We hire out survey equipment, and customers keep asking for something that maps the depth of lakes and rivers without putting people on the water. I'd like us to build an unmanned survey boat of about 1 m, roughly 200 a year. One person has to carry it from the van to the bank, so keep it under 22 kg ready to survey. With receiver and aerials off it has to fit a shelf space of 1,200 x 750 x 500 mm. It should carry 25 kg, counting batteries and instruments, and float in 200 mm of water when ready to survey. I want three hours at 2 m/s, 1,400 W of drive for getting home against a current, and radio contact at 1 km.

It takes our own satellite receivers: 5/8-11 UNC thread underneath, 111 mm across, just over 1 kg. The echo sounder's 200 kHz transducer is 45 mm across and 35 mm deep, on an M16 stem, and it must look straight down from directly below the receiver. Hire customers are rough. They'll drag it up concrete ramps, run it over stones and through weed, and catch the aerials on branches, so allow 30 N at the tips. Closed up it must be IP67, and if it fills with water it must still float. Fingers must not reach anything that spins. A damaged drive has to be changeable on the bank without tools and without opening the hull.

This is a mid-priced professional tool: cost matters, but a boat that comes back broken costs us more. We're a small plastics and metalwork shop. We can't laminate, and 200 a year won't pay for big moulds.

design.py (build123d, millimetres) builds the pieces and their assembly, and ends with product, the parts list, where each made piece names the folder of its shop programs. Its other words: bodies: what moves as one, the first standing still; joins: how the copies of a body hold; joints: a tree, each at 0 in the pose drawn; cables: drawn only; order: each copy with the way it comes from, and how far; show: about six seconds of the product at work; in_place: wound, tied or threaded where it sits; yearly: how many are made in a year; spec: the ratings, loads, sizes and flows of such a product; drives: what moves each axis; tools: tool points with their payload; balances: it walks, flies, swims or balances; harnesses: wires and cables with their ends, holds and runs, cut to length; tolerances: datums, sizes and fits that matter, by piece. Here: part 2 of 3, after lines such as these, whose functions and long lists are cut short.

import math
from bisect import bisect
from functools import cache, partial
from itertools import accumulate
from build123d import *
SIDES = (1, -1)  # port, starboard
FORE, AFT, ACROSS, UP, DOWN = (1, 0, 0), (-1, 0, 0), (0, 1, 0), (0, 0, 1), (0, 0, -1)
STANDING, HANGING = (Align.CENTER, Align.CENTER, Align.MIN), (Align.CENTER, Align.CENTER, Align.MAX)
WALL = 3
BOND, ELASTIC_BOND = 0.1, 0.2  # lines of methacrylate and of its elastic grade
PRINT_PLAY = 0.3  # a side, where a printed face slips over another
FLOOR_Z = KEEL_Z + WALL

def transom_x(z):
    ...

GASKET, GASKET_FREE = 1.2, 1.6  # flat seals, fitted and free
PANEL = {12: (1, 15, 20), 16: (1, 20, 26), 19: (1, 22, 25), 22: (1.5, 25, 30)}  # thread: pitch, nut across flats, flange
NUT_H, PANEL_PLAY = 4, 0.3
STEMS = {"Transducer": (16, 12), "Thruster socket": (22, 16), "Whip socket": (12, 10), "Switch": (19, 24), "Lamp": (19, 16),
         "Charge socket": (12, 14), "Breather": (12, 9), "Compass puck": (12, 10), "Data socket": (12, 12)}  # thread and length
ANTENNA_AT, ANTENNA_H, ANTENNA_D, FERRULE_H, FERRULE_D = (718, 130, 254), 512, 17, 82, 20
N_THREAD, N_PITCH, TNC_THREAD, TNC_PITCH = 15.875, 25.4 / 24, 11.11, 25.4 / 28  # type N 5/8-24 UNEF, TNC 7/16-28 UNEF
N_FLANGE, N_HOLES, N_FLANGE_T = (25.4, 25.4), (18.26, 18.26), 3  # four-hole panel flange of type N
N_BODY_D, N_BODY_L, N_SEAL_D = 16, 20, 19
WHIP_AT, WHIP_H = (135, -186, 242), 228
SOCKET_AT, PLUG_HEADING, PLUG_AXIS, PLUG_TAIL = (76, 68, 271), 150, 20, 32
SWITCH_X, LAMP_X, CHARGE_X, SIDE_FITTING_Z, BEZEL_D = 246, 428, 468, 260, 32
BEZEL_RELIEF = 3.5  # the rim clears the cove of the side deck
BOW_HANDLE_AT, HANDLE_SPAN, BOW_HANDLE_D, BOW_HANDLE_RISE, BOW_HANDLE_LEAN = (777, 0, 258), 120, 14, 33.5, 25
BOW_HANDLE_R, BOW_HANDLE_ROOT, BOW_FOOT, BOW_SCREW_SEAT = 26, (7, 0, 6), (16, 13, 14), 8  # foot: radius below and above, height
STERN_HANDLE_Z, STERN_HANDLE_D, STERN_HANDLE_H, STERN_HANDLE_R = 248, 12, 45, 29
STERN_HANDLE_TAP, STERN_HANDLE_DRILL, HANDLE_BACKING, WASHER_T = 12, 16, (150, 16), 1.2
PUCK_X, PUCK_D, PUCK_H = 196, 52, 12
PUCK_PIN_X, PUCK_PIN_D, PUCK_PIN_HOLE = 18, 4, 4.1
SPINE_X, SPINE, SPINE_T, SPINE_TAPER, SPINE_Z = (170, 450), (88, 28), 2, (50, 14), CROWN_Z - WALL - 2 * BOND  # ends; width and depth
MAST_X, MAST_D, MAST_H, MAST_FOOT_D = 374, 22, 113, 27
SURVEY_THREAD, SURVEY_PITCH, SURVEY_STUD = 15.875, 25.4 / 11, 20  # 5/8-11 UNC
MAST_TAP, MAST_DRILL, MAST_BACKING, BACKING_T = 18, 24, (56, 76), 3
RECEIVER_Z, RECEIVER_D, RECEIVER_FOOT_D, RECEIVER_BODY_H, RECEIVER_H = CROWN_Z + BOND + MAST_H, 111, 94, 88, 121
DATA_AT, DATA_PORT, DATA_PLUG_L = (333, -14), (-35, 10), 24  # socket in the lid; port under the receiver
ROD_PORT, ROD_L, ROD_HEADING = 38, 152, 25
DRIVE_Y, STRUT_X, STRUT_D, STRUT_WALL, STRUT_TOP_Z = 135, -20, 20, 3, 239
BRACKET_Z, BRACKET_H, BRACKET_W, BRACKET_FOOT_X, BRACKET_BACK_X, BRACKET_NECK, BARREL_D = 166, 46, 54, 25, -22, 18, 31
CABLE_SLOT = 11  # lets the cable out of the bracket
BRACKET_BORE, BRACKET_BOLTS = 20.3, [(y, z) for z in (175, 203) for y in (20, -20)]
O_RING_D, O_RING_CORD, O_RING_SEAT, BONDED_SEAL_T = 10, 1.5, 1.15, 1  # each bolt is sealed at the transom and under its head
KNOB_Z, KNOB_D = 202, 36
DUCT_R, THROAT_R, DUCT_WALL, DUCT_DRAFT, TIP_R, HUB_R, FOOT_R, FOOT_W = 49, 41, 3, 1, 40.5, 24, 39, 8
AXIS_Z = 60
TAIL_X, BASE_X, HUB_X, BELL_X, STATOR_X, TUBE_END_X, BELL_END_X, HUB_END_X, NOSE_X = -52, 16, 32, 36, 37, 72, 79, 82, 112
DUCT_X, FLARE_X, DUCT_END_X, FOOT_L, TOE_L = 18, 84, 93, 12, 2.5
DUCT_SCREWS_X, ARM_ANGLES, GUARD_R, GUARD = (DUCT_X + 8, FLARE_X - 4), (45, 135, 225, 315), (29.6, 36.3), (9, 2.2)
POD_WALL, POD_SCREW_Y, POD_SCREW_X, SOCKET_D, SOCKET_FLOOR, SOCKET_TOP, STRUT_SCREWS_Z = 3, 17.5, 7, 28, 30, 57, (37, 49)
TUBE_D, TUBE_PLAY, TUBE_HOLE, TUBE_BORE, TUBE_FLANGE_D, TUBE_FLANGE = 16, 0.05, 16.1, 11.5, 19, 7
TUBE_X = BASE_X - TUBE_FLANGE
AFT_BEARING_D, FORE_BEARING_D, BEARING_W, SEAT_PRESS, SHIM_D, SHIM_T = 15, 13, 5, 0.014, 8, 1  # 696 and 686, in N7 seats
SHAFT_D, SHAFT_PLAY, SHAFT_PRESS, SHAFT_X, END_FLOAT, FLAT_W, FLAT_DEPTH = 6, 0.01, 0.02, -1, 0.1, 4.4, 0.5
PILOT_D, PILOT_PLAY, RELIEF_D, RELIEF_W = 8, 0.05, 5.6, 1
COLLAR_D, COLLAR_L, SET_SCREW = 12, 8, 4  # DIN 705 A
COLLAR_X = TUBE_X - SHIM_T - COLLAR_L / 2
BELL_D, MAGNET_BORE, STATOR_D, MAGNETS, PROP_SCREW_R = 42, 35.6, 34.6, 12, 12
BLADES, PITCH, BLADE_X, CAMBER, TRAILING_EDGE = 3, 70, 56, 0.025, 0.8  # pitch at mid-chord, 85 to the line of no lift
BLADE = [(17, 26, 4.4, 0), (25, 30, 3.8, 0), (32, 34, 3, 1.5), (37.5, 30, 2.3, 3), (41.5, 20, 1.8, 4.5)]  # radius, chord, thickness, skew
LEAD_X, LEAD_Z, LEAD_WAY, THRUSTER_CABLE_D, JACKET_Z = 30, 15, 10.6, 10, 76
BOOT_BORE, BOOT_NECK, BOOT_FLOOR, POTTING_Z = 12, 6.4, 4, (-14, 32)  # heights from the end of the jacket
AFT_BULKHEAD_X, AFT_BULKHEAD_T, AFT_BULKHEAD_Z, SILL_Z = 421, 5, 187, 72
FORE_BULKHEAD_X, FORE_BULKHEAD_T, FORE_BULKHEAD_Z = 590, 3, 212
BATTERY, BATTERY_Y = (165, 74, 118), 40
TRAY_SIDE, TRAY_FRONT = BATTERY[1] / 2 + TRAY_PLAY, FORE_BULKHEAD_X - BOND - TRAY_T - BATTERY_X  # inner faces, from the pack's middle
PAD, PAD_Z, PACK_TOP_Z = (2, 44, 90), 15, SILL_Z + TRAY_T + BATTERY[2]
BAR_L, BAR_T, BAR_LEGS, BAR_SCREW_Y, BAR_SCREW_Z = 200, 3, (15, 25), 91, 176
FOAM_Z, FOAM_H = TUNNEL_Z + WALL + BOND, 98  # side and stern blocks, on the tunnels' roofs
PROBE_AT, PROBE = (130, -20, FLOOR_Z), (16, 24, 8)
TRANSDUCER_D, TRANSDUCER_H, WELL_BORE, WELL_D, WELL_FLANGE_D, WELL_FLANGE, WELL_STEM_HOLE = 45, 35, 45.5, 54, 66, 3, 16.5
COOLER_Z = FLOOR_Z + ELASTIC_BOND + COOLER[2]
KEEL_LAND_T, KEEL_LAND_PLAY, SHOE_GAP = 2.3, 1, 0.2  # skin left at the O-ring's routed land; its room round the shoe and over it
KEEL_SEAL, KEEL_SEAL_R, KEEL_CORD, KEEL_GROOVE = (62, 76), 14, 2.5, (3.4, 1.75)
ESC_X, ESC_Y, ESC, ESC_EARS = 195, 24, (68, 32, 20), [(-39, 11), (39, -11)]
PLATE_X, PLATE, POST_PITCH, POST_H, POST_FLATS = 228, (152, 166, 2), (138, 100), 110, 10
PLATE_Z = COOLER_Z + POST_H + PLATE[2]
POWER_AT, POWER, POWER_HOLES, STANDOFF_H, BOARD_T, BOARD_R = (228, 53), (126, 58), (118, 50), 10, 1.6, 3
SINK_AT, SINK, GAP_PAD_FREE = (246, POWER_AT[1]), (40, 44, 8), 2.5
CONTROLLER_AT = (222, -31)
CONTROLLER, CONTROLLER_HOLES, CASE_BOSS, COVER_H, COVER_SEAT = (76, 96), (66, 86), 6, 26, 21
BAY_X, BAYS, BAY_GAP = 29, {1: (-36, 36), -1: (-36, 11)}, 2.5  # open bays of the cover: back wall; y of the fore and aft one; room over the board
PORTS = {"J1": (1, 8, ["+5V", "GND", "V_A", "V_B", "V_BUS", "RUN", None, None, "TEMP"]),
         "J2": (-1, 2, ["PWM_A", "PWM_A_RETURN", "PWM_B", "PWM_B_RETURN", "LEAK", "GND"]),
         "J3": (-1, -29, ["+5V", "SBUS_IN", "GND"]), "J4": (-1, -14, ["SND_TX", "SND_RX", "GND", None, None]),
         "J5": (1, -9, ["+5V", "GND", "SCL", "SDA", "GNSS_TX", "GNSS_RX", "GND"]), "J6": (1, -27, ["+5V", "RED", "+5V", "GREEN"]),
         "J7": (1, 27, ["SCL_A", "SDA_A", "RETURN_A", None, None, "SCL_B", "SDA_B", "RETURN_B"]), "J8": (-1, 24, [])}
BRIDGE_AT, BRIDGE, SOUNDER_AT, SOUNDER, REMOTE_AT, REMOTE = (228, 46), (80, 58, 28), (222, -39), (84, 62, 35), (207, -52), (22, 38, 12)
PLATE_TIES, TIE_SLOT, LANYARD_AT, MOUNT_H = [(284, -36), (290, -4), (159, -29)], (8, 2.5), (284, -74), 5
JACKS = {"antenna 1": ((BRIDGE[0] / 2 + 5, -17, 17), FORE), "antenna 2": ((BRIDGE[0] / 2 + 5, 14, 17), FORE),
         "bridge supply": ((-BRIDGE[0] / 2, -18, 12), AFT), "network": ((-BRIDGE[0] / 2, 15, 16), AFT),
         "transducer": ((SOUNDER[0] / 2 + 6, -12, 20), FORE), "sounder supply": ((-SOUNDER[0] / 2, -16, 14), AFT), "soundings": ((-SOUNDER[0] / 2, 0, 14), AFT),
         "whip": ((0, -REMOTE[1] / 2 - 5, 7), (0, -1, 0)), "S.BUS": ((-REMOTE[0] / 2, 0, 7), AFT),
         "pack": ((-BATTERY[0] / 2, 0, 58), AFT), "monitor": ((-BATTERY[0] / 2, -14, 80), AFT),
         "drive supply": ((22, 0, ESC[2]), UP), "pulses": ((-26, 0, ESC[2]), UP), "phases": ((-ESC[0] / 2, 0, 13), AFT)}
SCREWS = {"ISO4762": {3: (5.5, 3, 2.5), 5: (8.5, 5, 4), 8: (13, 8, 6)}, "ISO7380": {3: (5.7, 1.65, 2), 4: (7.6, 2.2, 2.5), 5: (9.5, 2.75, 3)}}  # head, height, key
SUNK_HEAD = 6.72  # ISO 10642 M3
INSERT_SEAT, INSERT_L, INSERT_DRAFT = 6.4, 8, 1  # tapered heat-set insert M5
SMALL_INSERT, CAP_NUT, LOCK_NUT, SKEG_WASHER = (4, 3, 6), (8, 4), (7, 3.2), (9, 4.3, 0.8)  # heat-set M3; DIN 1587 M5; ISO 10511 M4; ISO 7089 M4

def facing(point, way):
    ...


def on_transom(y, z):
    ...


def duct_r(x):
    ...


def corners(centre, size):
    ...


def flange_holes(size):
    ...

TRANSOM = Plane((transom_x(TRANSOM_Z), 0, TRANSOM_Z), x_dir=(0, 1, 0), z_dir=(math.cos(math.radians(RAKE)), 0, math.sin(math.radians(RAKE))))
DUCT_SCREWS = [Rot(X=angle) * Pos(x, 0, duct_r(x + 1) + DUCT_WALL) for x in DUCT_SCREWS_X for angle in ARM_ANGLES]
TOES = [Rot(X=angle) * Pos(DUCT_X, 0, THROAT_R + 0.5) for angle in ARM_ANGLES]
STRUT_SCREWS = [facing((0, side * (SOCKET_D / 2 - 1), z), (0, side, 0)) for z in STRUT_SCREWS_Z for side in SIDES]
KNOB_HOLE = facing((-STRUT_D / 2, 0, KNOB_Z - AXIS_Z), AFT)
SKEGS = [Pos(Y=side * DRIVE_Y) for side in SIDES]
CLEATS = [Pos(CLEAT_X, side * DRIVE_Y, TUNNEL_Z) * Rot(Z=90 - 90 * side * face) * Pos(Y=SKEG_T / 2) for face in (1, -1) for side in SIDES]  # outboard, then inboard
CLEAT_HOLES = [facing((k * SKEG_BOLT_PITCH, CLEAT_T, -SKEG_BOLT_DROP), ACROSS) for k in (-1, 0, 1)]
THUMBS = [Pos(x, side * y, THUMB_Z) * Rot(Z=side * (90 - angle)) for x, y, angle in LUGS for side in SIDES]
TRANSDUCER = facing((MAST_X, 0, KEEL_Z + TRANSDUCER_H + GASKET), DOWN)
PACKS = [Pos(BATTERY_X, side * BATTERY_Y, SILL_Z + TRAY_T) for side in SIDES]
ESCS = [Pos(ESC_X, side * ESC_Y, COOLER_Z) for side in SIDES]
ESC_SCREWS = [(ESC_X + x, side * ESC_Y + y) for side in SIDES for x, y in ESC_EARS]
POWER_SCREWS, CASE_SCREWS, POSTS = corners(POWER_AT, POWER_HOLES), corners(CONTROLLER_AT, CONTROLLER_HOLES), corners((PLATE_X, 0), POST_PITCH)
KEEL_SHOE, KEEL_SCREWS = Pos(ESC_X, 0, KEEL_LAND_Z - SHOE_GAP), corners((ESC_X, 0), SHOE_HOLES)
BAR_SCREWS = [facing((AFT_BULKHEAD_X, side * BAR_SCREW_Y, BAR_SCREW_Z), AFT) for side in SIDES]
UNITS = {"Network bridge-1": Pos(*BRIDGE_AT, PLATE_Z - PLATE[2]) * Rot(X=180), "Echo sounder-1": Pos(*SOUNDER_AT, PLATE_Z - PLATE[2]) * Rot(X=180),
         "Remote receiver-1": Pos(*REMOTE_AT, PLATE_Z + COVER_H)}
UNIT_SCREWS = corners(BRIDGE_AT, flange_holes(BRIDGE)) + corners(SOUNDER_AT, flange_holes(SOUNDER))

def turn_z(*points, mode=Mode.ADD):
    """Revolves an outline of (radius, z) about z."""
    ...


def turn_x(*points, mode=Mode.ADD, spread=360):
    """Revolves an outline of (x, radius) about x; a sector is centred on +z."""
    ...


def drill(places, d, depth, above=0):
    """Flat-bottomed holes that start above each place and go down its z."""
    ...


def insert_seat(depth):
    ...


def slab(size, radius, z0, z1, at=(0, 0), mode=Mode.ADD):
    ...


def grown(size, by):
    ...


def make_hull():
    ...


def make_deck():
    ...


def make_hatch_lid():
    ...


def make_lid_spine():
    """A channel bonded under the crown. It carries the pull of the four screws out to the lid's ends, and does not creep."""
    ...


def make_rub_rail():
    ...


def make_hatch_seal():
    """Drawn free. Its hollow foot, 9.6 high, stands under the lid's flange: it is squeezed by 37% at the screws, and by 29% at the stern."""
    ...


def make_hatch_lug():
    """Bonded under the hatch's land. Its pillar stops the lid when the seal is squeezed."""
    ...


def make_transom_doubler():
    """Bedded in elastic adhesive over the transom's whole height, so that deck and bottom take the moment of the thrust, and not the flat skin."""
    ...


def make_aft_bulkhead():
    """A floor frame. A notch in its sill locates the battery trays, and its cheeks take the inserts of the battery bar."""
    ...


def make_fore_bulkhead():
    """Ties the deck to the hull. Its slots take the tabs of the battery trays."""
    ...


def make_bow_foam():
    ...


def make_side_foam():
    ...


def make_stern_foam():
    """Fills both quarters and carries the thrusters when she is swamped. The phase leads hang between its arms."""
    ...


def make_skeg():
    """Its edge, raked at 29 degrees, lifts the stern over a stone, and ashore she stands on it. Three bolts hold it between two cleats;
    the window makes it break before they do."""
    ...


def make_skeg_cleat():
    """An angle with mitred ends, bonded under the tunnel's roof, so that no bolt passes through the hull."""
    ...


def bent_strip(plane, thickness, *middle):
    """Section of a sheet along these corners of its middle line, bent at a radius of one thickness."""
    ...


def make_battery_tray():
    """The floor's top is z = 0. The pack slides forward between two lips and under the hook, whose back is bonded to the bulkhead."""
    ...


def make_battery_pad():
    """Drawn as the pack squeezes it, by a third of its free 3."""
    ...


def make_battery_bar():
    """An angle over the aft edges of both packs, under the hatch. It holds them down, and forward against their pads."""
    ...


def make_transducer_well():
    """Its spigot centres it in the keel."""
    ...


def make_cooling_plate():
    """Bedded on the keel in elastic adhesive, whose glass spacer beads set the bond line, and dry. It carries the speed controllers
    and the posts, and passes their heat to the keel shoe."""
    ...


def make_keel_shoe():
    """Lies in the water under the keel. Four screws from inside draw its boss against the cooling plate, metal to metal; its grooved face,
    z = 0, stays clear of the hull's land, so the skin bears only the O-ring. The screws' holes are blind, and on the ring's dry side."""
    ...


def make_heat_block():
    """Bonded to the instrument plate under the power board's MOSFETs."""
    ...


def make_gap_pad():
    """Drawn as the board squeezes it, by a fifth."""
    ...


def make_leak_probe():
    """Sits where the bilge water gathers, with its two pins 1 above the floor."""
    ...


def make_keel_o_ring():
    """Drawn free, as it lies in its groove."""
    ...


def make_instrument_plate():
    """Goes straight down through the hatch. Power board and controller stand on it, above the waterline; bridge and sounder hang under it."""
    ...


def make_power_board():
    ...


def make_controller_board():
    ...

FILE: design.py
def make_controller_case():
    holes = corners((0, 0), CONTROLLER_HOLES)
    with BuildPart() as case:
        slab(grown(CONTROLLER, 4), 5, 0, CASE_BOSS + 1)
        slab(grown(CONTROLLER, 0.8), 3.4, 2, CASE_BOSS + 1, mode=Mode.SUBTRACT)
        with Locations(*holes):
            Cylinder(3.5, CASE_BOSS, align=STANDING)
        drill([(*p, CASE_BOSS) for p in holes], 3.4, CASE_BOSS)
    return case.part


def make_controller_cover():
    """Its four columns clamp the board on the case's bosses, and its skirt laps the case. The latching plugs stand outside it
    in two open bays, and the network socket's notch is open below, so it lifts off with all plugs in."""
    holes, board_top = corners((0, 0), CONTROLLER_HOLES), CASE_BOSS + BOARD_T
    with BuildPart() as cover:
        slab(grown(CONTROLLER, 8), 7, CASE_BOSS - 2, COVER_H)
        fillet(cover.edges().group_by(Axis.Z)[-1], 2)
        slab(grown(CONTROLLER, 4.6), 5.3, 0, COVER_H - 2, mode=Mode.SUBTRACT)
        with Locations(*((*p, board_top) for p in holes)):
            Cone(3.4, 5.2, COVER_H - board_top - 1, align=STANDING)
        drill([(*p, COVER_H) for p in holes], 3.4, COVER_H)
        drill([(*p, COVER_H) for p in holes], 6.2, COVER_H - COVER_SEAT)
        reach = CONTROLLER[0] / 2 + 4 - BAY_X
        for edge, (y0, y1) in BAYS.items():
            slab((reach + 1, y1 - y0 + 4), 0.5, board_top + BAY_GAP, COVER_H - 1, (edge * (BAY_X + (reach - 3) / 2), (y0 + y1) / 2))
            slab((2 * reach, y1 - y0), 1, 0, COVER_H, (edge * (BAY_X + reach), (y0 + y1) / 2), Mode.SUBTRACT)
        with Locations((-CONTROLLER[0] / 2 - 3, PORTS["J8"][1], 0)):
            Box(4, 18, board_top + 15, align=STANDING, mode=Mode.SUBTRACT)
    return cover.part


def flanged_box(size):
    with BuildPart() as unit:
        slab(size, 4, 0, size[2])
        fillet(unit.edges().group_by(Axis.Z)[-1], 2)
        with Locations((0, 0, size[2])), GridLocations(0, 7, 1, 7):
            Box(size[0] - 14, 3, 2, align=HANGING, mode=Mode.SUBTRACT)
        slab((size[0] + 18, size[1]), 4, 0, 2)
        drill([(*p, 2) for p in corners((0, 0), flange_holes(size))], 3.4, 2)
    return unit.part


def make_network_bridge():
    with BuildPart() as unit:
        add(flanged_box(BRIDGE))
        with Locations(facing(*JACKS["antenna 1"]), facing(*JACKS["antenna 2"])):
            Cylinder(3.2, 5, align=HANGING)  # SMA
        with Locations(JACKS["network"][0]):
            Box(26, 11.9, 6.9, mode=Mode.SUBTRACT)  # RJ45
            Box(26, 6.2, 6.5, align=HANGING, mode=Mode.SUBTRACT)
        with Locations(JACKS["bridge supply"][0]):
            Box(10, 8, 6, mode=Mode.SUBTRACT)  # supply
    return unit.part


def make_echo_sounder():
    with BuildPart() as unit:
        add(flanged_box(SOUNDER))
        with Locations(facing(*JACKS["transducer"])):
            Cylinder(4.8, 6, align=HANGING)  # BNC
        with Locations(JACKS["sounder supply"][0], JACKS["soundings"][0]):
            Box(10, 10.4, 6, mode=Mode.SUBTRACT)  # supply, RS232
    return unit.part


def make_remote_receiver():
    with BuildPart() as unit:
        slab(REMOTE, 2, 0, REMOTE[2])
        with Locations(facing(*JACKS["whip"])):
            Cylinder(3.2, 5, align=HANGING)  # SMA
        with Locations(JACKS["S.BUS"][0]):
            Box(6, 5.4, 4.5, mode=Mode.SUBTRACT)  # S.BUS
    return unit.part


def make_speed_controller():
    with BuildPart() as unit:
        slab(ESC, 3, 0, ESC[2])
        fillet(unit.edges().group_by(Axis.Z)[-1], 2)
        slab((ESC[0] + 18, ESC[1]), 3, 0, 3)
        drill([(*p, 3) for p in ESC_EARS], 3.4, 3)
    return unit.part


def make_battery():
    with BuildPart() as pack:
        Box(*BATTERY, align=STANDING)
        fillet(pack.edges(), 4)
        with Locations(JACKS["pack"][0]):
            Box(20, 21.4, 10.4, mode=Mode.SUBTRACT)
            Box(10, 18.6, 7.8, align=(Align.MIN, Align.CENTER, Align.CENTER))  # XT90
        drill([Pos(0, side * 5.45) * facing(*JACKS["pack"]) for side in SIDES], 4.5, 9)
        with Locations(JACKS["monitor"][0]):
            Box(10, 10.2, 6, mode=Mode.SUBTRACT)  # charge monitor
        with Locations((-BATTERY[0] / 2, 14, 80)):
            Box(8, 26, 12)  # cap of the blade fuse
        with Locations((-38, 0, BATTERY[2])), GridLocations(0, 36, 1, 2):
            Box(50, 22, 14, align=HANGING, mode=Mode.SUBTRACT)  # finger grips
    return pack.part


def make_lanyard_tab():
    with BuildPart() as tab:
        extrude(bent_strip(Plane.XZ, 1, (-8, 0.5), (12, 0.5), (12, 14)), 8, both=True)
        drill([(0, 0, 1)], 8.4, 1)
        drill([facing((13, 0, 9), FORE)], 4, 2)
    return tab.part


def make_tie_mount():
    with BuildPart() as mount:
        slab((19, 19), 2, 0, 1.5)
        slab((8, 8), 1, 0, MOUNT_H)
        with Locations((0, 0, 1.5)):
            Box(4, 10, 2, align=STANDING, mode=Mode.SUBTRACT)
            Box(10, 4, 2, align=STANDING, mode=Mode.SUBTRACT)
    return mount.part


# ================================================================ deck fittings; z = 0 is the shell's outer face
def panel_fitting(name, *head):
    """A threaded stem and a flange; head continues the outline from the flange's rim to the axis."""
    d, length = STEMS[name]
    with BuildPart() as fitting:
        turn_z((0, -length), (d / 2 - 0.6, -length), (d / 2, 0.6 - length), (d / 2, GASKET), (PANEL[d][2] / 2, GASKET), *head)
    return fitting.part


def make_transducer():
    r, face = TRANSDUCER_D / 2, GASKET + TRANSDUCER_H
    return panel_fitting("Transducer", (r - 1, GASKET), (r, GASKET + 1), (r, face - 1), (r - 1, face), (0, face))


def make_thruster_socket():
    return panel_fitting("Thruster socket", (15, 4), (11, 4), (11, 12), (8.5, 12), (8.5, 3), (0, 3))


def make_antenna_socket():
    """Four screws hold its flange hard on the deck, over an O-ring; it cannot turn with the antenna."""
    body, groove, barrel = N_BODY_D / 2, N_SEAL_D / 2 + 0.5, N_THREAD / 2
    with BuildPart() as socket:
        slab(N_FLANGE, 3.5, 0, N_FLANGE_T)
        turn_z((0, -N_BODY_L), (body - 0.6, -N_BODY_L), (body, 0.6 - N_BODY_L), (body, 0), (9.5, 0), (9.5, 6), (barrel, 6), (barrel, 16), (4, 16), (4, 8), (0, 8))
        turn_z((body, 0), (groove, 0), (groove, O_RING_SEAT), (body, O_RING_SEAT), mode=Mode.SUBTRACT)
        drill([(*p, N_FLANGE_T) for p in corners((0, 0), N_HOLES)], 3.2, N_FLANGE_T)
    return socket.part


def make_whip_socket():
    return panel_fitting("Whip socket", (10, 3), (TNC_THREAD / 2, 3), (TNC_THREAD / 2, 12), (0, 12))


def make_switch():
    r = BEZEL_D / 2
    return panel_fitting("Switch", (r, BEZEL_RELIEF), (r, 5), (r - 4, 9), (9.5, 9), (9.5, 7), (9, 7), (9, 11), (7, 12), (0, 12))


def make_lamp():
    r = BEZEL_D / 2
    return panel_fitting("Lamp", (r, BEZEL_RELIEF), (r, 6), (r - 4, 12), (7, 12), (7, 8), (0, 8))


def make_lens():
    with BuildPart() as lens:
        turn_z((0, 8), (7, 8), (7, 14), (0, 14))
        fillet(lens.edges().sort_by(Axis.Z)[-1], 3)
    return lens.part


def make_charge_socket():
    return panel_fitting("Charge socket", (10, 3), (8, 3), (8, 4), (9, 4), (9, 10), (8, 11), (0, 11))


def make_breather():
    return panel_fitting("Breather", (10, 3), (5, 4), (5, 9), (6.5, 9), (6.5, 14), (5, 16), (0, 16))


def make_compass_puck():
    """A pin on its forward axis enters the lid, and holds it within a degree of the keel line."""
    r = PUCK_D / 2
    with BuildPart() as puck:
        add(panel_fitting("Compass puck", (12, GASKET), (12, BOND), (r, BOND), (r, PUCK_H), (0, PUCK_H)))
        fillet(puck.edges().sort_by(Axis.Z)[-1], 4)
        with Locations((PUCK_PIN_X, 0, -WALL)):
            Cylinder(PUCK_PIN_D / 2, 2 * WALL, align=STANDING)
        chamfer(puck.edges(Select.LAST).sort_by(Axis.Z)[0], 0.4)
    return puck.part


def make_data_socket():
    return panel_fitting("Data socket", (10, 3), (8, 5), (4, 5), (4, -3), (0, -3))


def make_data_plug():
    with BuildPart() as plug:
        turn_z((0, -7), (4, -7), (4, 0), (6, 0), (6, 9), (5, 10), (5, 16), (3.2, DATA_PLUG_L), (0, DATA_PLUG_L))
    return plug.part


def make_thruster_plug():
    with BuildPart() as plug:
        turn_z((11, 4.5), (14, 4.5), (14, 13), (11.5, 14), (11.5, 27), (8.5, 30), (0, 30), (0, 12), (11, 12))
        with Locations((0, 0, 4)), PolarLocations(14.6, 12):
            Cylinder(1.5, 7, align=STANDING, mode=Mode.SUBTRACT)
        with Locations(facing((8, 0, PLUG_AXIS), FORE)):
            Cone(7.8, 7, PLUG_TAIL - 8, align=STANDING)
    return plug.part


def make_antenna_ferrule():
    r = FERRULE_D / 2
    with BuildPart() as ferrule:
        turn_z((N_THREAD / 2, 7), (r + 0.5, 7), (r + 0.5, 24), (r - 2, 25), (r - 2, 28), (r, 29), (r, FERRULE_H), (ANTENNA_D / 2, FERRULE_H),
               (ANTENNA_D / 2, FERRULE_H - 20), (0, FERRULE_H - 20), (0, 16), (N_THREAD / 2, 16))
    return ferrule.part


def make_antenna_rod():
    r = ANTENNA_D / 2
    with BuildPart() as rod:
        turn_z((0, FERRULE_H - 20), (r, FERRULE_H - 20), (r, ANTENNA_H - 18), (r + 1.5, ANTENNA_H - 18), (r + 1.5, ANTENNA_H), (0, ANTENNA_H))
        fillet(rod.edges().sort_by(Axis.Z)[-1], 4)
    return rod.part


def make_whip_antenna():
    with BuildPart() as whip:
        turn_z((TNC_THREAD / 2, 4), (7.5, 4), (7.5, 18), (6, 20), (6.5, 40), (6.5, 160), (3.5, WHIP_H), (0, WHIP_H), (0, 12), (TNC_THREAD / 2, 12))
        fillet(whip.edges().sort_by(Axis.Z)[-1], 2.5)
    return whip.part


def make_bow_handle():
    """An arch across the foredeck that leans toward the bow, with 30 under it for the fingers. A screw goes down through each foot."""
    half, lean = HANDLE_SPAN / 2, math.radians(BOW_HANDLE_LEAN)
    screws = [(0, side * half, BOW_SCREW_SEAT) for side in SIDES]
    with BuildPart() as handle:
        with BuildLine(Plane(BOW_HANDLE_ROOT, x_dir=(0, 1, 0), z_dir=(math.cos(lean), 0, -math.sin(lean)))) as arch:
            FilletPolyline((-half, 0), (-half, BOW_HANDLE_RISE), (half, BOW_HANDLE_RISE), (half, 0), radius=BOW_HANDLE_R)
        with BuildSketch(arch.wire() ^ 0):
            Circle(BOW_HANDLE_D / 2)
        sweep(path=arch.wire())
        with BuildPart() as feet:
            with GridLocations(0, HANDLE_SPAN, 1, 2):
                Cone(*BOW_FOOT, align=STANDING)
            fillet(feet.edges().group_by(Axis.Z)[-1], 4)
        drill(screws, 5.5, BOW_SCREW_SEAT)
        drill(screws, 10.6, 0, above=BOW_HANDLE_RISE)
    return handle.part


def make_stern_handle():
    half = HANDLE_SPAN / 2
    with BuildPart() as handle:
        with BuildLine(Plane.YZ) as bow:
            FilletPolyline((-half, 0), (-half, STERN_HANDLE_H), (half, STERN_HANDLE_H), (half, 0), radius=STERN_HANDLE_R)
        with BuildSketch(), Locations((0, -half)):
            Circle(STERN_HANDLE_D / 2)
        sweep(path=bow.wire())
        ends = [facing((0, side * half, 0), DOWN) for side in SIDES]
        drill(ends, 5, STERN_HANDLE_TAP)
        drill(ends, 4.2, STERN_HANDLE_DRILL - 1.3)
    return handle.part


def mast_outline():
    """(radius, z) from the foot's face to the stud's end; the thread runs out in a relief."""
    foot, r, stud, top = MAST_FOOT_D / 2, MAST_D / 2, SURVEY_THREAD / 2, MAST_H + SURVEY_STUD
    return [(foot - 0.5, 0), (foot, 0.5), (foot, 3), (r, 9), (r, MAST_H - 0.5), (r - 0.5, MAST_H), (6.2, MAST_H), (6.2, MAST_H + 4),
            (stud, MAST_H + 4), (stud, top - 1.5), (stud - 1.5, top)]


def make_mast():
    with BuildPart() as mast:
        turn_z(*mast_outline(), (0, MAST_H + SURVEY_STUD), (0, MAST_DRILL), (3.4, MAST_DRILL - 2), (3.4, MAST_TAP), (4, MAST_TAP), (4, 0))
    return mast.part


def ring(outside, bore, height, z=0):
    with BuildPart() as part:
        turn_z((bore / 2, z), (outside / 2, z), (outside / 2, z + height), (bore / 2, z + height))
    return part.part


def make_mast_backing():
    """Spreads a knock on the receiver across the lid's spine."""
    with BuildPart() as backing:
        slab(MAST_BACKING, 10, 0, BACKING_T)
        drill([(0, 0, BACKING_T)], 8.5, BACKING_T)
    return backing.part


def make_handle_backing():
    """Spreads the boat's weight from the stern handle over the aft wall."""
    with BuildPart() as backing:
        slab(HANDLE_BACKING, 5, 0, BACKING_T)
        drill([(side * HANDLE_SPAN / 2, 0, BACKING_T) for side in SIDES], 5.5, BACKING_T)
    return backing.part


def make_receiver_body():
    foot, r = RECEIVER_FOOT_D / 2, RECEIVER_D / 2
    with BuildPart() as body:
        turn_z((0, 0), (foot, 0), (r - 3, RECEIVER_BODY_H - 16), (r, RECEIVER_BODY_H - 13), (r, RECEIVER_BODY_H), (0, RECEIVER_BODY_H))
        fillet(body.edges().filter_by(GeomType.CIRCLE).sort_by(Axis.Z)[0], 4)
        with BuildSketch(Plane.XZ.offset(foot - 2)), Locations((0, 38)):
            RectangleRounded(40, 44, 6)  # keypad
        extrude(amount=12, mode=Mode.SUBTRACT)
        with BuildSketch(Plane.XZ.offset(foot - 2)), Locations((0, 28)), GridLocations(18, 0, 2, 1):
            Circle(5)
        extrude(amount=1.5)
        drill([facing((0, 0, 0), DOWN)], SURVEY_THREAD, SURVEY_STUD + 4)
        drill([facing((*DATA_PORT, 0), DOWN)], 8, 8)
        drill([Rot(Z=ROD_HEADING) * facing((ROD_PORT, 0, 0), DOWN)], 8, 8)
    return body.part


def make_receiver_radome():
    r = RECEIVER_D / 2 - 1
    with BuildPart() as radome:
        with BuildSketch(Plane.XZ) as half:
            with BuildLine():
                Polyline((0, RECEIVER_H), (0, RECEIVER_BODY_H), (r, RECEIVER_BODY_H), (r - 2, RECEIVER_H - 7))
                TangentArc((0, RECEIVER_H), (r - 2, RECEIVER_H - 7), tangent=(1, 0))
            make_face()
            fillet(half.vertices().sort_by_distance((r, RECEIVER_H))[0], 16)
        revolve(axis=Axis.Z)
    return radome.part


def make_radio_rod():
    with BuildPart() as rod:
        turn_z((0, 7), (4, 7), (4, 0), (6, 0), (6, -12), (5, -13), (0, -13))
        for start, end, d in ((0, 24, 8), (24, ROD_L - 14, 6.5), (ROD_L - 14, ROD_L, 8.5)):
            with Locations(facing((start, 0, -7), FORE)):
                Cylinder(d / 2, end - start, align=STANDING)
    return rod.part


def make_thumb_screw():
    with BuildPart() as screw:
        turn_z((0, -12), (2, -12), (2.5, -11.5), (2.5, 0), (5.5, 0), (5.5, 3), (8, 4), (8, 9), (7, 10), (0, 10))
        with Locations((0, 0, 3)), PolarLocations(8.4, 12):
            Cylinder(1, 8, align=STANDING, mode=Mode.SUBTRACT)
    return screw.part


# ================================================================ thruster
def bracket_plan():
    front = math.ceil(transom_x(BRACKET_Z) - STRUT_X)
    with BuildSketch() as plan:
        Circle(BARREL_D / 2)
        with Locations((BRACKET_BACK_X, 0)):
            Rectangle(front - BRACKET_BACK_X, BRACKET_NECK, align=(Align.MIN, Align.CENTER))
        with Locations((BRACKET_FOOT_X, 0)):
            Rectangle(front - BRACKET_FOOT_X, BRACKET_W, align=(Align.MIN, Align.CENTER))
        fillet(plan.vertices().filter_by(lambda v: v.X > BRACKET_BACK_X + 1 and abs(v.Y) < BRACKET_NECK), 5.5)
        fillet(plan.vertices().filter_by(lambda v: v.X < BRACKET_BACK_X + 1 or (abs(v.Y) > BRACKET_W / 2 - 1 and v.X < BRACKET_FOOT_X + 1)), 1.5)
    return plan.sketch

def make_bracket():
    """Its foot is cut to the transom's rake, so that the strut stands plumb. Once the strut is drawn out below, its cable leaves by the slot,
    so that a thruster comes off with its plug on."""
    plan = bracket_plan()
    with BuildPart() as bracket:
        extrude(Pos(Z=BRACKET_Z) * plan, BRACKET_H)
        split(bisect_by=Plane(TRANSOM.origin - Vector(STRUT_X, 0), z_dir=TRANSOM.z_dir), keep=Keep.BOTTOM)
        drill([(0, 0, BRACKET_Z + BRACKET_H)], BRACKET_BORE, BRACKET_H)
        chamfer(bracket.edges(Select.LAST).filter_by(GeomType.CIRCLE), 0.5)
        with Locations((0, 0, BRACKET_Z)):
            Box(CABLE_SLOT, BARREL_D, BRACKET_H, align=(Align.CENTER, Align.MIN, Align.MIN), mode=Mode.SUBTRACT)
        drill([facing((BRACKET_FOOT_X, y, z), AFT) for y, z in BRACKET_BOLTS], 5.5, 15)
        drill([Pos(-STRUT_X, 0) * on_transom(y, z) for y, z in BRACKET_BOLTS], O_RING_D, O_RING_SEAT, above=1)
        drill([facing((BRACKET_BACK_X, 0, KNOB_Z), AFT)], 6, -BRACKET_BACK_X)
    return bracket.part


def make_clamp_knob():
    """The dog point enters a hole in the strut, and the stud's end presses the strut into the bracket's bore."""
    with BuildPart() as knob:
        with BuildSketch(Plane.XY.offset(25)) as star:
            Circle(KNOB_D / 2)
            with PolarLocations(KNOB_D / 2 + 3, 6):
                Circle(6, mode=Mode.SUBTRACT)
            fillet(star.vertices(), 2.5)
        extrude(amount=13)
        fillet(knob.edges().group_by(Axis.Z)[-1], 2)
        turn_z((0, -3), (2, -3), (2, 0), (3, 0), (3, 13), (9, 13), (10, 25), (0, 25))
    return knob.part


def make_strut():
    with BuildPart() as strut:
        with BuildSketch(Plane.XY.offset(SOCKET_FLOOR)):
            Circle(STRUT_D / 2)
            Circle(STRUT_D / 2 - STRUT_WALL, mode=Mode.SUBTRACT)
        extrude(amount=STRUT_TOP_Z - AXIS_Z - SOCKET_FLOOR)
        drill([KNOB_HOLE], 4.2, STRUT_WALL + 2, above=1)  # sets the duct in the lee of the skeg
        drill(STRUT_SCREWS, 3, 8)
    return strut.part


def make_strut_grommet():
    """Two barbs hold it in the strut, and close it on the cable."""
    r, seat, bore = STRUT_D / 2, STRUT_D / 2 - STRUT_WALL, THRUSTER_CABLE_D / 2
    with BuildPart() as grommet:
        turn_z((bore, -8), (seat - 0.5, -8), (seat + 0.4, -5), (seat, -5), (seat + 0.4, -2), (seat, -2), (seat, 0), (r, 0), (r, 3), (bore + 2, 8), (bore, 8))
    return grommet.part


def make_cable_boot():
    """The cup that the resin is poured in. Its floor is tight on the motor's leads; two ribs seat it in the strut, which can be drawn off it."""
    (low, high), seat = POTTING_Z, STRUT_D / 2 - STRUT_WALL
    ribs = [(seat + r, z + dz) for z in (low, high - 8) for r, dz in ((-0.2, -2), (0.3, 0), (-0.2, 2))]
    with BuildPart() as boot:
        turn_z((BOOT_NECK / 2, low - BOOT_FLOOR), (seat - 0.2, low - BOOT_FLOOR), *ribs, (seat - 0.2, high), (BOOT_BORE / 2, high), (BOOT_BORE / 2, low),
               (BOOT_NECK / 2, low))  # its three holes of 2.8 are drawn as one
    return boot.part


def make_cable_potting():
    """Seals the end of the cable's jacket and its three cores in the boot."""
    (low, high), jacket = POTTING_Z, THRUSTER_CABLE_D / 2
    with BuildPart() as potting:
        turn_z((jacket, high), (BOOT_BORE / 2, high), (BOOT_BORE / 2, low), (jacket - 1, low), (jacket, -6))  # it also fills the gaps between the cores
    return potting.part


def ogive(base_x, shoulder_x, tip_x, r):
    """Half section of a faired cone along x."""
    with BuildSketch(Plane.XY) as half:
        with BuildLine():
            Polyline((tip_x, 0), (base_x, 0), (base_x, r), (shoulder_x, r))
            Bezier((shoulder_x, r), ((shoulder_x + tip_x) / 2, r), (tip_x, r * 0.4), (tip_x, 0))
        make_face()
    return half.sketch.rotate(Axis.X, -90)


def make_tail_pod():
    """Fairs the motor, takes the strut and turns the leads up into it. It floods, and a key reaches the collar's set screw through its drain.
    Unscrewed, strut and pod slide back along the cable, and leave the aft bearing open."""
    screws = [facing((POD_SCREW_X, side * POD_SCREW_Y, 0), AFT) for side in SIDES]
    bore, seat = STRUT_D / 2 - STRUT_WALL, STRUT_D / 2 + 2 * BOND
    with BuildPart() as pod:
        revolve(ogive(BASE_X + 2, -15, TAIL_X, HUB_R), Axis.X)
        turn_z((0, 0), (SOCKET_D / 2, 0), (SOCKET_D / 2, SOCKET_TOP - 3), (SOCKET_D / 2 - 2, SOCKET_TOP), (0, SOCKET_TOP))
        revolve(ogive(BASE_X + 3, -15, TAIL_X + POD_WALL + 1, HUB_R - POD_WALL), Axis.X, mode=Mode.SUBTRACT)
        with Locations(*screws):
            Cylinder(4.8, BASE_X - POD_SCREW_X, align=HANGING)
        turn_x((BASE_X, 0), (BASE_X, HUB_R - 1.4), (BASE_X + 3, HUB_R - 1.4), (BASE_X + 3, 0), mode=Mode.SUBTRACT)
        turn_z((0, 10), (11, 10), (11, 18), (bore, SOCKET_FLOOR - 1.5), (bore, SOCKET_FLOOR), (seat, SOCKET_FLOOR), (seat, SOCKET_TOP - 0.6),
               (seat + 0.6, SOCKET_TOP), (0, SOCKET_TOP), mode=Mode.SUBTRACT)
        drill(screws, 3.2, BASE_X - POD_SCREW_X)
        drill(screws, 6.2, 0, above=60)
        drill(STRUT_SCREWS, 3.2, 6)
        drill(STRUT_SCREWS, 6.2, 0, above=3)
        drill([facing((COLLAR_X, 0, -HUB_R), DOWN)], 5, POD_WALL + 1, above=1)
    return pod.part


def duct_room(wall):
    """Half section of what the duct encloses, out to this depth in its wall."""
    flare, rim = (FLARE_X, duct_r(FLARE_X) + wall), (DUCT_END_X - wall, DUCT_R)
    with BuildSketch(Plane.XZ) as half:
        with BuildLine():
            side = Polyline(rim, (rim[0], 0), (DUCT_X, 0), (DUCT_X, duct_r(DUCT_X) + wall), flare)
            TangentArc(flare, rim, tangent=side % 1)
        make_face()
    return half.sketch


def duct_arm(root_x, root_chord, foot_x, screw_x):
    """A foil from the hub up to a foot that lies against the duct, with a boss for its screw."""
    with BuildPart() as arm:
        for z, x, chord in ((HUB_R - 2, root_x, root_chord), (FOOT_R + 0.5, foot_x + FOOT_L / 2, FOOT_L - 3)):
            with BuildSketch(Plane.XY.offset(z)), Locations((x, 0)):
                Ellipse(chord / 2, 2.4)
        loft()
        with Locations((screw_x, 0, FOOT_R + 0.5)):
            Cylinder(3.4, 10.5, align=HANGING)
        with BuildSketch(Plane.YZ.offset(foot_x)), Locations((0, FOOT_R)):
            Rectangle(FOOT_W, DUCT_R - FOOT_R, align=(Align.CENTER, Align.MIN))
        extrude(amount=FOOT_L)
        revolve(duct_room(-0.04), Axis.X, mode=Mode.INTERSECT)
    return arm.part


def guard_rings(x):
    """Half sections of two rings that part the way through the duct in three, so that not even a small child's finger reaches the blades."""
    with BuildSketch(Plane.XZ) as half, Locations(*((x, r) for r in GUARD_R)):
        Ellipse(GUARD[0] / 2, GUARD[1] / 2)
    return half.sketch


def make_stator_base():
    arm = duct_arm((BASE_X + HUB_X) / 2 + 1, 13, DUCT_X, DUCT_SCREWS_X[0])
    bore, pilot, lip = TUBE_HOLE / 2, HUB_R - 1.4 - PRINT_PLAY, HUB_R - 2.3
    way_in, way_out = LEAD_Z - LEAD_WAY / 2, LEAD_Z + LEAD_WAY / 2
    with BuildPart() as base:
        turn_x((BASE_X, bore + 0.5), (BASE_X, pilot - 0.4), (BASE_X + 0.4, pilot), (BASE_X + 2.2, pilot), (BASE_X + 2.2, HUB_R), (HUB_X, HUB_R),
               (HUB_X, lip), (BELL_X - 1, lip), (BELL_X - 1, lip - 1.2), (HUB_X, lip - 1.2),  # labyrinth lip
               (HUB_X, bore + 1.5), (STATOR_X, bore + 1.5), (STATOR_X, bore), (BASE_X + 0.5, bore))
        add([arm.rotate(Axis.X, angle) for angle in ARM_ANGLES])
        revolve(guard_rings(DUCT_SCREWS_X[0] - 2), Axis.X)
        drill(DUCT_SCREWS[:4], 2.3, 14)
        turn_x((BASE_X, 0), (BASE_X, THROAT_R - BOND), (STATOR_X, THROAT_R - BOND), (STATOR_X, 0), mode=Mode.INTERSECT)  # the duct slides on
        with Locations(*TOES):
            Box(TOE_L, FOOT_W, 5, align=(Align.MIN, Align.CENTER, Align.CENTER))
        turn_x((BASE_X - 1, way_in), (HUB_X + 1, way_in), (HUB_X + 1, way_out), (BASE_X - 1, way_out), spread=64, mode=Mode.SUBTRACT)  # the whole cable passes
        drill([facing((BASE_X, side * POD_SCREW_Y, 0), AFT) for side in SIDES], 2.3, 12)
    return base.part


def make_nose_cone():
    """Stands ahead of the propeller on four vanes, which turn weed aside."""
    arm = duct_arm(HUB_END_X + 7.5, 11, DUCT_SCREWS_X[1] - 4.5, DUCT_SCREWS_X[1])
    with BuildPart() as nose:
        revolve(ogive(HUB_END_X + 1, HUB_END_X + 8, NOSE_X + 4, HUB_R), Axis.X)
        add([arm.rotate(Axis.X, angle) for angle in ARM_ANGLES])
        revolve(guard_rings(DUCT_SCREWS_X[1] + 4), Axis.X)
        drill(DUCT_SCREWS[4:], 2.3, 14)
        revolve(ogive(HUB_END_X, HUB_END_X + 8, NOSE_X + 1, HUB_R - POD_WALL), Axis.X, mode=Mode.SUBTRACT)
    return nose.part


def duct_blank():
    """A nozzle with a bell mouth; notches in its trailing edge take the toes of the stator base."""
    with BuildPart() as duct:
        revolve(duct_room(DUCT_WALL), Axis.X)
        turn_x((DUCT_END_X - DUCT_WALL, 0), (DUCT_END_X - DUCT_WALL, DUCT_R), (DUCT_END_X, DUCT_R), (DUCT_END_X, 0))
        revolve(duct_room(0), Axis.X, mode=Mode.SUBTRACT)
        with Locations(*TOES):
            Box(2 * TOE_L, FOOT_W + 0.5, 10, mode=Mode.SUBTRACT)
    return duct.part


def make_duct():
    with BuildPart() as duct:
        add(duct_blank())
        drill(DUCT_SCREWS, 3.2, DUCT_WALL + 1, above=1)
    return duct.part


def foil(chord, thickness):
    """A cambered blade section: round nose toward -x, thin trailing edge, back toward -y."""
    def point(s, side):
        half = 1.3 * (thickness - TRAILING_EDGE / 3) * math.sqrt(s) * (1 - s) + TRAILING_EDGE / 2 * s
        return chord * (s - 0.5), side * half - 4 * CAMBER * chord * s * (1 - s)

    points = [point((k / 8) ** 2, math.copysign(1, k)) for k in range(8, -9, -1)]
    with BuildSketch() as section:
        with BuildLine():
            Spline(*points)
            Line(points[-1], points[0])
        make_face()
    return section.sketch


@cache
def make_starboard_propeller():
    """Right-handed. The hub slips over the motor's bell and is centred by the shaft's head; its skirt runs round the base's lip."""
    bore, pilot = BELL_D / 2 + PRINT_PLAY, PILOT_D / 2
    with BuildPart() as blade:
        for r, chord, thickness, skew in BLADE:
            with BuildSketch(Plane.XY.offset(r)), Locations(Pos(BLADE_X, 0) * Rot(Z=90 + math.degrees(math.atan2(PITCH, math.tau * r))) * Pos(skew, 0)):
                add(foil(chord, thickness))
        loft()
        turn_x((HUB_X, 0), (HUB_X, TIP_R), (HUB_END_X, TIP_R), (HUB_END_X, 0), mode=Mode.INTERSECT)
    with BuildPart() as propeller:
        turn_x((HUB_X + 0.8, 0), (HUB_X + 0.8, HUB_R), (HUB_END_X, HUB_R), (HUB_END_X, 0))
        add([blade.part.rotate(Axis.X, 360 * k / BLADES) for k in range(BLADES)])
        turn_x((HUB_X, 0), (HUB_X, HUB_R - 1.6), (BELL_X, HUB_R - 1.6), (BELL_X + 1.3, bore), (BELL_END_X, bore), (BELL_END_X, pilot), (HUB_END_X, pilot), (HUB_END_X, 0), mode=Mode.SUBTRACT)
        drill([Rot(X=angle) * facing((HUB_END_X, PROP_SCREW_R, 0), FORE) for angle in (0, 90, 180, 270)], 3.4, 4)  # two screws, two flushing holes
    return propeller.part


def make_port_propeller():
    right = make_starboard_propeller()
    with BuildPart() as propeller:
        add(right)
        mirror(about=Plane.XZ, mode=Mode.REPLACE)
    return propeller.part


def make_bearing_tube():
    """Thrust ahead goes by collar and shim through the aft bearing to its shoulder; thrust astern from the bell through the fore one."""
    r, bore, aft, fore = (TUBE_D - TUBE_PLAY) / 2, TUBE_BORE / 2, (AFT_BEARING_D - SEAT_PRESS) / 2, (FORE_BEARING_D - SEAT_PRESS) / 2
    with BuildPart() as tube:
        turn_x((TUBE_X, aft + 0.3), (TUBE_X, TUBE_FLANGE_D / 2), (BASE_X, TUBE_FLANGE_D / 2), (BASE_X, r), (TUBE_END_X - 0.5, r), (TUBE_END_X, r - 0.5),
               (TUBE_END_X, fore + 0.3), (TUBE_END_X - 0.3, fore), (TUBE_END_X - BEARING_W, fore), (TUBE_END_X - BEARING_W, bore),
               (TUBE_X + BEARING_W, bore), (TUBE_X + BEARING_W, aft), (TUBE_X + 0.3, aft))
    return tube.part


def inner_ring_d(outside):
    return SHAFT_D + 0.32 * (outside - SHAFT_D)


def ball_row(outside, play=0):
    """The balls with their cage, as one ring"""
    return Pos(Z=BEARING_W / 2) * Solid.make_torus((outside + SHAFT_D) / 4 - 0.2, (outside - SHAFT_D) / 8 + play)


def make_inner_ring(outside):
    with BuildPart() as race:
        add([ring(inner_ring_d(outside), SHAFT_D, BEARING_W), ball_row(outside)])
    return race.part


def make_outer_ring(outside):
    """With both seals."""
    with BuildPart() as race:
        add(ring(outside, inner_ring_d(outside) + 0.2, BEARING_W))
        add(ball_row(outside, 0.03), mode=Mode.SUBTRACT)
    return race.part


def shaft_outline():
    """(x, radius): a g6 journal that slides into both bearings, a seat that is pressed into the bell, and a head that the bell pulls on."""
    journal, seat, head = (SHAFT_D - SHAFT_PLAY) / 2, (SHAFT_D + SHAFT_PRESS) / 2, (PILOT_D - PILOT_PLAY) / 2
    step, relief = TUBE_END_X + 0.5, BELL_END_X - RELIEF_W
    return [(SHAFT_X, journal - 0.4), (SHAFT_X + 0.4, journal), (step, journal), (step, seat), (relief, seat), (relief, RELIEF_D / 2), (BELL_END_X, RELIEF_D / 2),
            (BELL_END_X, head), (HUB_END_X - 0.4, head), (HUB_END_X, head - 0.4)]


def make_shaft():
    with BuildPart() as shaft:
        turn_x((SHAFT_X, 0), *shaft_outline(), (HUB_END_X, 0))
        with Locations((COLLAR_X, 0, FLAT_DEPTH - SHAFT_D / 2)):
            Box(FLAT_W, SHAFT_D, 1, align=HANGING, mode=Mode.SUBTRACT)  # the set screw bites here once the end float is set
    return shaft.part


def make_shaft_collar():
    with BuildPart() as collar:
        turn_x(*((COLLAR_X + i * COLLAR_L / 2, d / 2) for i, d in ((-1, SHAFT_D), (-1, COLLAR_D), (1, COLLAR_D), (1, SHAFT_D))))
        drill([(COLLAR_X, 0, 0)], SET_SCREW, COLLAR_D)
    return collar.part


def make_motor_stator():
    r, bore = STATOR_D / 2, TUBE_D / 2
    with BuildPart() as stator:
        turn_x((STATOR_X, bore), (STATOR_X, r - 2), (STATOR_X + 2.5, r - 1), (STATOR_X + 2.5, r), (TUBE_END_X - 2.5, r), (TUBE_END_X - 2.5, r - 1), (TUBE_END_X, r - 2), (TUBE_END_X, bore))
        with BuildSketch(Plane.YZ.offset(STATOR_X + 2)), PolarLocations(r, 9, 10):
            Rectangle(1.6, 1.6)  # slots between the nine poles
        extrude(amount=TUBE_END_X - STATOR_X, mode=Mode.SUBTRACT)
        low, high = LEAD_Z - 5, LEAD_Z + 3.5
        turn_x((LEAD_X, low), (STATOR_X + 1, low), (STATOR_X + 1, LEAD_Z), (STATOR_X - 1, high), (LEAD_X, high), spread=60)  # potted lead block, which clocks it in the base
    return stator.part


def make_motor_rotor():
    r, inside, boss = BELL_D / 2, BELL_D / 2 - 1.4, TUBE_END_X + END_FLOAT
    with BuildPart() as rotor:
        turn_x((BELL_X, inside), (BELL_X, r), (BELL_END_X - 0.5, r), (BELL_END_X, r - 0.5), (BELL_END_X, SHAFT_D / 2), (boss, SHAFT_D / 2), (boss, SHIM_D / 2),
               (boss + 2, SHIM_D / 2), (boss + 2, inside))
        with BuildSketch(Plane.YZ.offset(STATOR_X + 2.5)), PolarLocations(MAGNET_BORE / 2, MAGNETS):
            Rectangle(2, 7.5, align=(Align.MIN, Align.CENTER))
        extrude(amount=TUBE_END_X - STATOR_X - 5)
        drill([Rot(X=angle) * facing((BELL_END_X, PROP_SCREW_R, 0), FORE) for angle in (0, 90, 180, 270)], 3, 6)
    return rotor.part


# ================================================================ standard parts
def make_screw(kind, d, length):
    head, height, key = SCREWS[kind][d]
    with BuildPart() as screw:
        turn_z((0, -length), (0.38 * d, -length), (d / 2, 0.12 * d - length), (d / 2, 0), (head / 2, 0), (head / 2, height), (0, height))
        fillet(screw.edges().sort_by(Axis.Z)[-1], height * (0.8 if kind == "ISO7380" else 0.1))
        with BuildSketch(Plane.XY.offset(height)):
            RegularPolygon(key / 2, 6, major_radius=False)
        extrude(amount=-0.55 * height, mode=Mode.SUBTRACT)
    return screw.part


def make_keel_screw():
    with BuildPart() as screw:
        turn_z((0, -12), (1.2, -12), (1.5, -11.7), (1.5, 1.5 - SUNK_HEAD / 2), (SUNK_HEAD / 2, 0), (0, 0))
        with BuildSketch():
            RegularPolygon(1, 6, major_radius=False)
        extrude(amount=-1.3, mode=Mode.SUBTRACT)
    return screw.part


def make_tapping_screw(length):
    with BuildPart() as screw:
        turn_z((0, -length), (0.3, -length), (1.45, 2.3 - length), (1.45, 0), (2.75, 0), (2.75, 1.4), (1.8, 2.4), (0, 2.4))
        with Locations(Pos(Z=2.4), Pos(Z=2.4) * Rot(Z=90)):
            Box(2.8, 0.7, 1.3, align=HANGING, mode=Mode.SUBTRACT)
    return screw.part


def make_set_screw():
    with BuildPart() as screw:
        turn_z((0, -SET_SCREW), (SET_SCREW / 2 - 0.5, -SET_SCREW), (SET_SCREW / 2, 0.5 - SET_SCREW), (SET_SCREW / 2, 0), (0, 0))
        with BuildSketch():
            RegularPolygon(1, 6, major_radius=False)
        extrude(amount=-1.5, mode=Mode.SUBTRACT)
    return screw.part


def make_panel_nut(d):
    with BuildPart() as nut:
        with BuildSketch(Plane.XY.offset(-WALL)):
            RegularPolygon(PANEL[d][1] / 2, 6, major_radius=False)
            Circle(d / 2, mode=Mode.SUBTRACT)
        extrude(amount=-NUT_H)
    return nut.part


def make_cap_nut():
    flats, height = CAP_NUT
    with BuildPart() as nut:
        with BuildSketch():
            RegularPolygon(flats / 2, 6, major_radius=False)
        extrude(amount=height)
        Cylinder(3.8, 10, align=STANDING)
        fillet(nut.edges().sort_by(Axis.Z)[-1], 3.6)
        drill([facing((0, 0, 0), DOWN)], 5, 6)
    return nut.part


def make_lock_nut():
    flats, height = LOCK_NUT
    with BuildPart() as nut:
        with BuildSketch():
            RegularPolygon(flats / 2, 6, major_radius=False)
        extrude(amount=height)
        turn_z((0, height), (3.3, height), (2.8, 5), (0, 5))
        drill([(0, 0, 5)], 4, 5)
    return nut.part


def make_insert():
    """Its knurl, 0.3 larger, melts into the seat and is left off"""
    with BuildPart() as insert:
        add(insert_seat(INSERT_L))
        drill([(0, 0, 0)], 5, INSERT_L)
    return insert.part


def make_clinch_nut():
    with BuildPart() as nut:
        turn_z((1.5, -0.9), (2.1, -0.9), (2.1, 0), (3.15, 0), (3.15, 1.5), (1.5, 1.5))
    return nut.part


def make_gasket(outside, shank):
    """Drawn free, and so a little into both faces that squeeze it."""
    return ring(outside, shank + 0.1, GASKET_FREE, GASKET - GASKET_FREE + 0.1)


def make_o_ring(outside=O_RING_D):
    with BuildPart() as seal:
        Torus((outside - O_RING_CORD) / 2, O_RING_CORD / 2)
    return seal.part


def make_standoff(d, flats, height):
    with BuildPart() as standoff:
        with BuildSketch():
            RegularPolygon(flats / 2, 6, major_radius=False)
        extrude(amount=height)
        Cylinder(d / 2, 6, align=HANGING)
        drill([(0, 0, height)], d, 2.4 * d)
    return standoff.part


if __name__ == "__main__":
    lug, side_foam, tray, battery, pad, esc, mount = make_hatch_lug(), make_side_foam(), make_battery_tray(), make_battery(), make_battery_pad(), make_speed_controller(), make_tie_mount()
    socket, plug, n_socket, ferrule, rod = make_thruster_socket(), make_thruster_plug(), make_antenna_socket(), make_antenna_ferrule(), make_antenna_rod()
    switch, lamp, lens, data_plug, thumb = make_switch(), make_lamp(), make_lens(), make_data_plug(), make_thumb_screw()
    bracket, o_ring, knob, strut, grommet = make_bracket(), make_o_ring(), make_clamp_knob(), make_strut(), make_strut_grommet()
    pod, base, duct, nose, tube, potting = make_tail_pod(), make_stator_base(), make_duct(), make_nose_cone(), make_bearing_tube(), make_cable_potting()
    aft_inner, aft_outer, fore_inner, fore_outer = (make(d) for d in (AFT_BEARING_D, FORE_BEARING_D) for make in (make_inner_ring, make_outer_ring))
    shim, keel_screw, bar_insert = ring(SHIM_D, SHAFT_D + 0.1, SHIM_T), make_keel_screw(), ring(6, 5, AFT_BULKHEAD_T, -AFT_BULKHEAD_T)
    shaft, collar, stator, rotor, set_screw = make_shaft(), make_shaft_collar(), make_motor_stator(), make_motor_rotor(), make_set_screw()
    nuts, gaskets = {d: make_panel_nut(d) for d in PANEL}, {d: make_gasket(flange, d) for d, (_, _, flange) in PANEL.items()}
    m3x8, m3x25, m5x20, m5x25 = (make_screw("ISO4762", *size) for size in ((3, 8), (3, 25), (5, 20), (5, 25)))
    m3x6, m3x12, m4x8, m4x25, m5x16 = (make_screw("ISO7380", *size) for size in ((3, 6), (3, 12), (4, 8), (4, 25), (5, 16)))
    skeg, cleat, skeg_washer, lock_nut, boot = make_skeg(), make_skeg_cleat(), ring(*SKEG_WASHER), make_lock_nut(), make_cable_boot()
    cap_nut, small_insert, n_seal = make_cap_nut(), ring(*SMALL_INSERT, -SMALL_INSERT[2]), make_o_ring(N_SEAL_D)
    duct_screw, pod_screw, bonded_seal = make_tapping_screw(13), make_tapping_screw(19), ring(10, 5.1, BONDED_SEAL_T)
    post, standoff = make_standoff(4, POST_FLATS, POST_H), make_standoff(3, 5.5, STANDOFF_H)
    insert, clinch, washer, sealing_washer = make_insert(), make_clinch_nut(), ring(15, 5.3, WASHER_T), make_gasket(12, 5)
    assembly = Compound(children=[
        Location() * make_hull(),  # Hull-1
        Location() * make_deck(),  # Deck-1
        Location() * make_rub_rail(),  # Rub rail-1
        Location() * make_hatch_lid(),  # Hatch lid-1
        Location() * make_hatch_seal(),  # Hatch seal-1
        Pos(Z=SPINE_Z) * make_lid_spine(),  # Lid spine-1
        *[place * lug for place in THUMBS],  # Hatch lug
        *[place * Pos(Z=GASKET) * thumb for place in THUMBS],  # Thumb screw
        *[place * Pos(Z=-WALL) * insert for place in THUMBS],  # Insert
        *[place * sealing_washer for place in THUMBS],  # Sealing washer
        Location() * make_transom_doubler(),  # Transom doubler-1
        Plane.YZ.offset(AFT_BULKHEAD_X).location * make_aft_bulkhead(),  # Aft bulkhead-1
        Plane.YZ.offset(FORE_BULKHEAD_X).location * make_fore_bulkhead(),  # Fore bulkhead-1
        Pos(FORE_BULKHEAD_X + FORE_BULKHEAD_T, 0) * make_bow_foam(),  # Bow foam-1
        *[Pos(Z=FOAM_Z + FOAM_H / 2) * Rot(X=angle) * side_foam for angle in (0, 180)],  # Side foam
        Pos(Z=FOAM_Z + FOAM_H / 2) * make_stern_foam(),  # Stern foam-1
        *[place * skeg for place in SKEGS],  # Skeg
        *[place * cleat for place in CLEATS],  # Skeg cleat
        *[place * at * skeg_washer for place in CLEATS for at in CLEAT_HOLES],  # Skeg washer
        *[place * at * Pos(Z=SKEG_WASHER[2]) * m4x25 for place in CLEATS[:2] for at in CLEAT_HOLES],  # Skeg screw
        *[place * at * Pos(Z=SKEG_WASHER[2]) * lock_nut for place in CLEATS[2:] for at in CLEAT_HOLES],  # Skeg nut
        *[place * tray for place in PACKS],  # Battery tray
        *[place * battery for place in PACKS],  # Battery
        *[place * Pos(TRAY_FRONT, 0, PAD_Z) * pad for place in PACKS],  # Battery pad
        Pos(AFT_BULKHEAD_X, 0, PACK_TOP_Z) * make_battery_bar(),  # Battery bar-1
        *[place * Pos(Z=BAR_T) * thumb for place in BAR_SCREWS],  # Thumb screw
        *[place * bar_insert for place in BAR_SCREWS],  # Bar insert
        Pos(MAST_X, 0, FLOOR_Z) * make_transducer_well(),  # Transducer well-1
        TRANSDUCER * make_transducer(),  # Transducer-1
        Location() * make_cooling_plate(),  # Cooling plate-1
        KEEL_SHOE * make_keel_shoe(),  # Keel shoe-1
        KEEL_SHOE * Pos(Z=(SHOE_GAP - KEEL_GROOVE[1]) / 2) * make_keel_o_ring(),  # Keel O-ring-1
        *[Pos(*p, COOLER_Z) * keel_screw for p in KEEL_SCREWS],  # Keel screw
        Pos(PROBE_AT) * make_leak_probe(),  # Leak probe-1
        *[place * esc for place in ESCS],  # Speed controller
        *[Pos(*p, COOLER_Z + 3) * m3x8 for p in ESC_SCREWS],  # Cooler screw
        *[facing((*p, PLATE_Z - PLATE[2] - 2), DOWN) * m3x6 for p in UNIT_SCREWS],  # Unit screw
        *[Pos(*p, PLATE_Z) * standoff for p in POWER_SCREWS],  # Standoff
        Pos(*SINK_AT, PLATE_Z) * make_heat_block(),  # Heat block-1
        Pos(*SINK_AT, PLATE_Z + SINK[2]) * make_gap_pad(),  # Gap pad-1
        Pos(*POWER_AT, PLATE_Z + STANDOFF_H) * make_power_board(),  # Power board-1
        *[Pos(*p, PLATE_Z + STANDOFF_H + BOARD_T) * m3x6 for p in POWER_SCREWS],  # Board screw
        *[Pos(*p, COOLER_Z) * post for p in POSTS],  # Post
        Pos(Z=PLATE_Z - PLATE[2]) * make_instrument_plate(),  # Instrument plate-1
        *[Pos(*p, PLATE_Z) * m4x8 for p in POSTS],  # Plate screw
        *[facing((*p, PLATE_Z - PLATE[2]), DOWN) * clinch for p in CASE_SCREWS + POWER_SCREWS],  # Clinch nut
        *[Pos(*p, PLATE_Z) * clinch for p in UNIT_SCREWS],  # Clinch nut
        Pos(*CONTROLLER_AT, PLATE_Z) * make_controller_case(),  # Controller case-1
        Pos(*CONTROLLER_AT, PLATE_Z + CASE_BOSS) * make_controller_board(),  # Controller board-1
        Pos(*CONTROLLER_AT, PLATE_Z) * make_controller_cover(),  # Controller cover-1
        *[Pos(*p, PLATE_Z + COVER_SEAT) * m3x25 for p in CASE_SCREWS],  # Case screw
        UNITS["Network bridge-1"] * make_network_bridge(),  # Network bridge-1
        UNITS["Echo sounder-1"] * make_echo_sounder(),  # Echo sounder-1
        UNITS["Remote receiver-1"] * make_remote_receiver(),  # Remote receiver-1
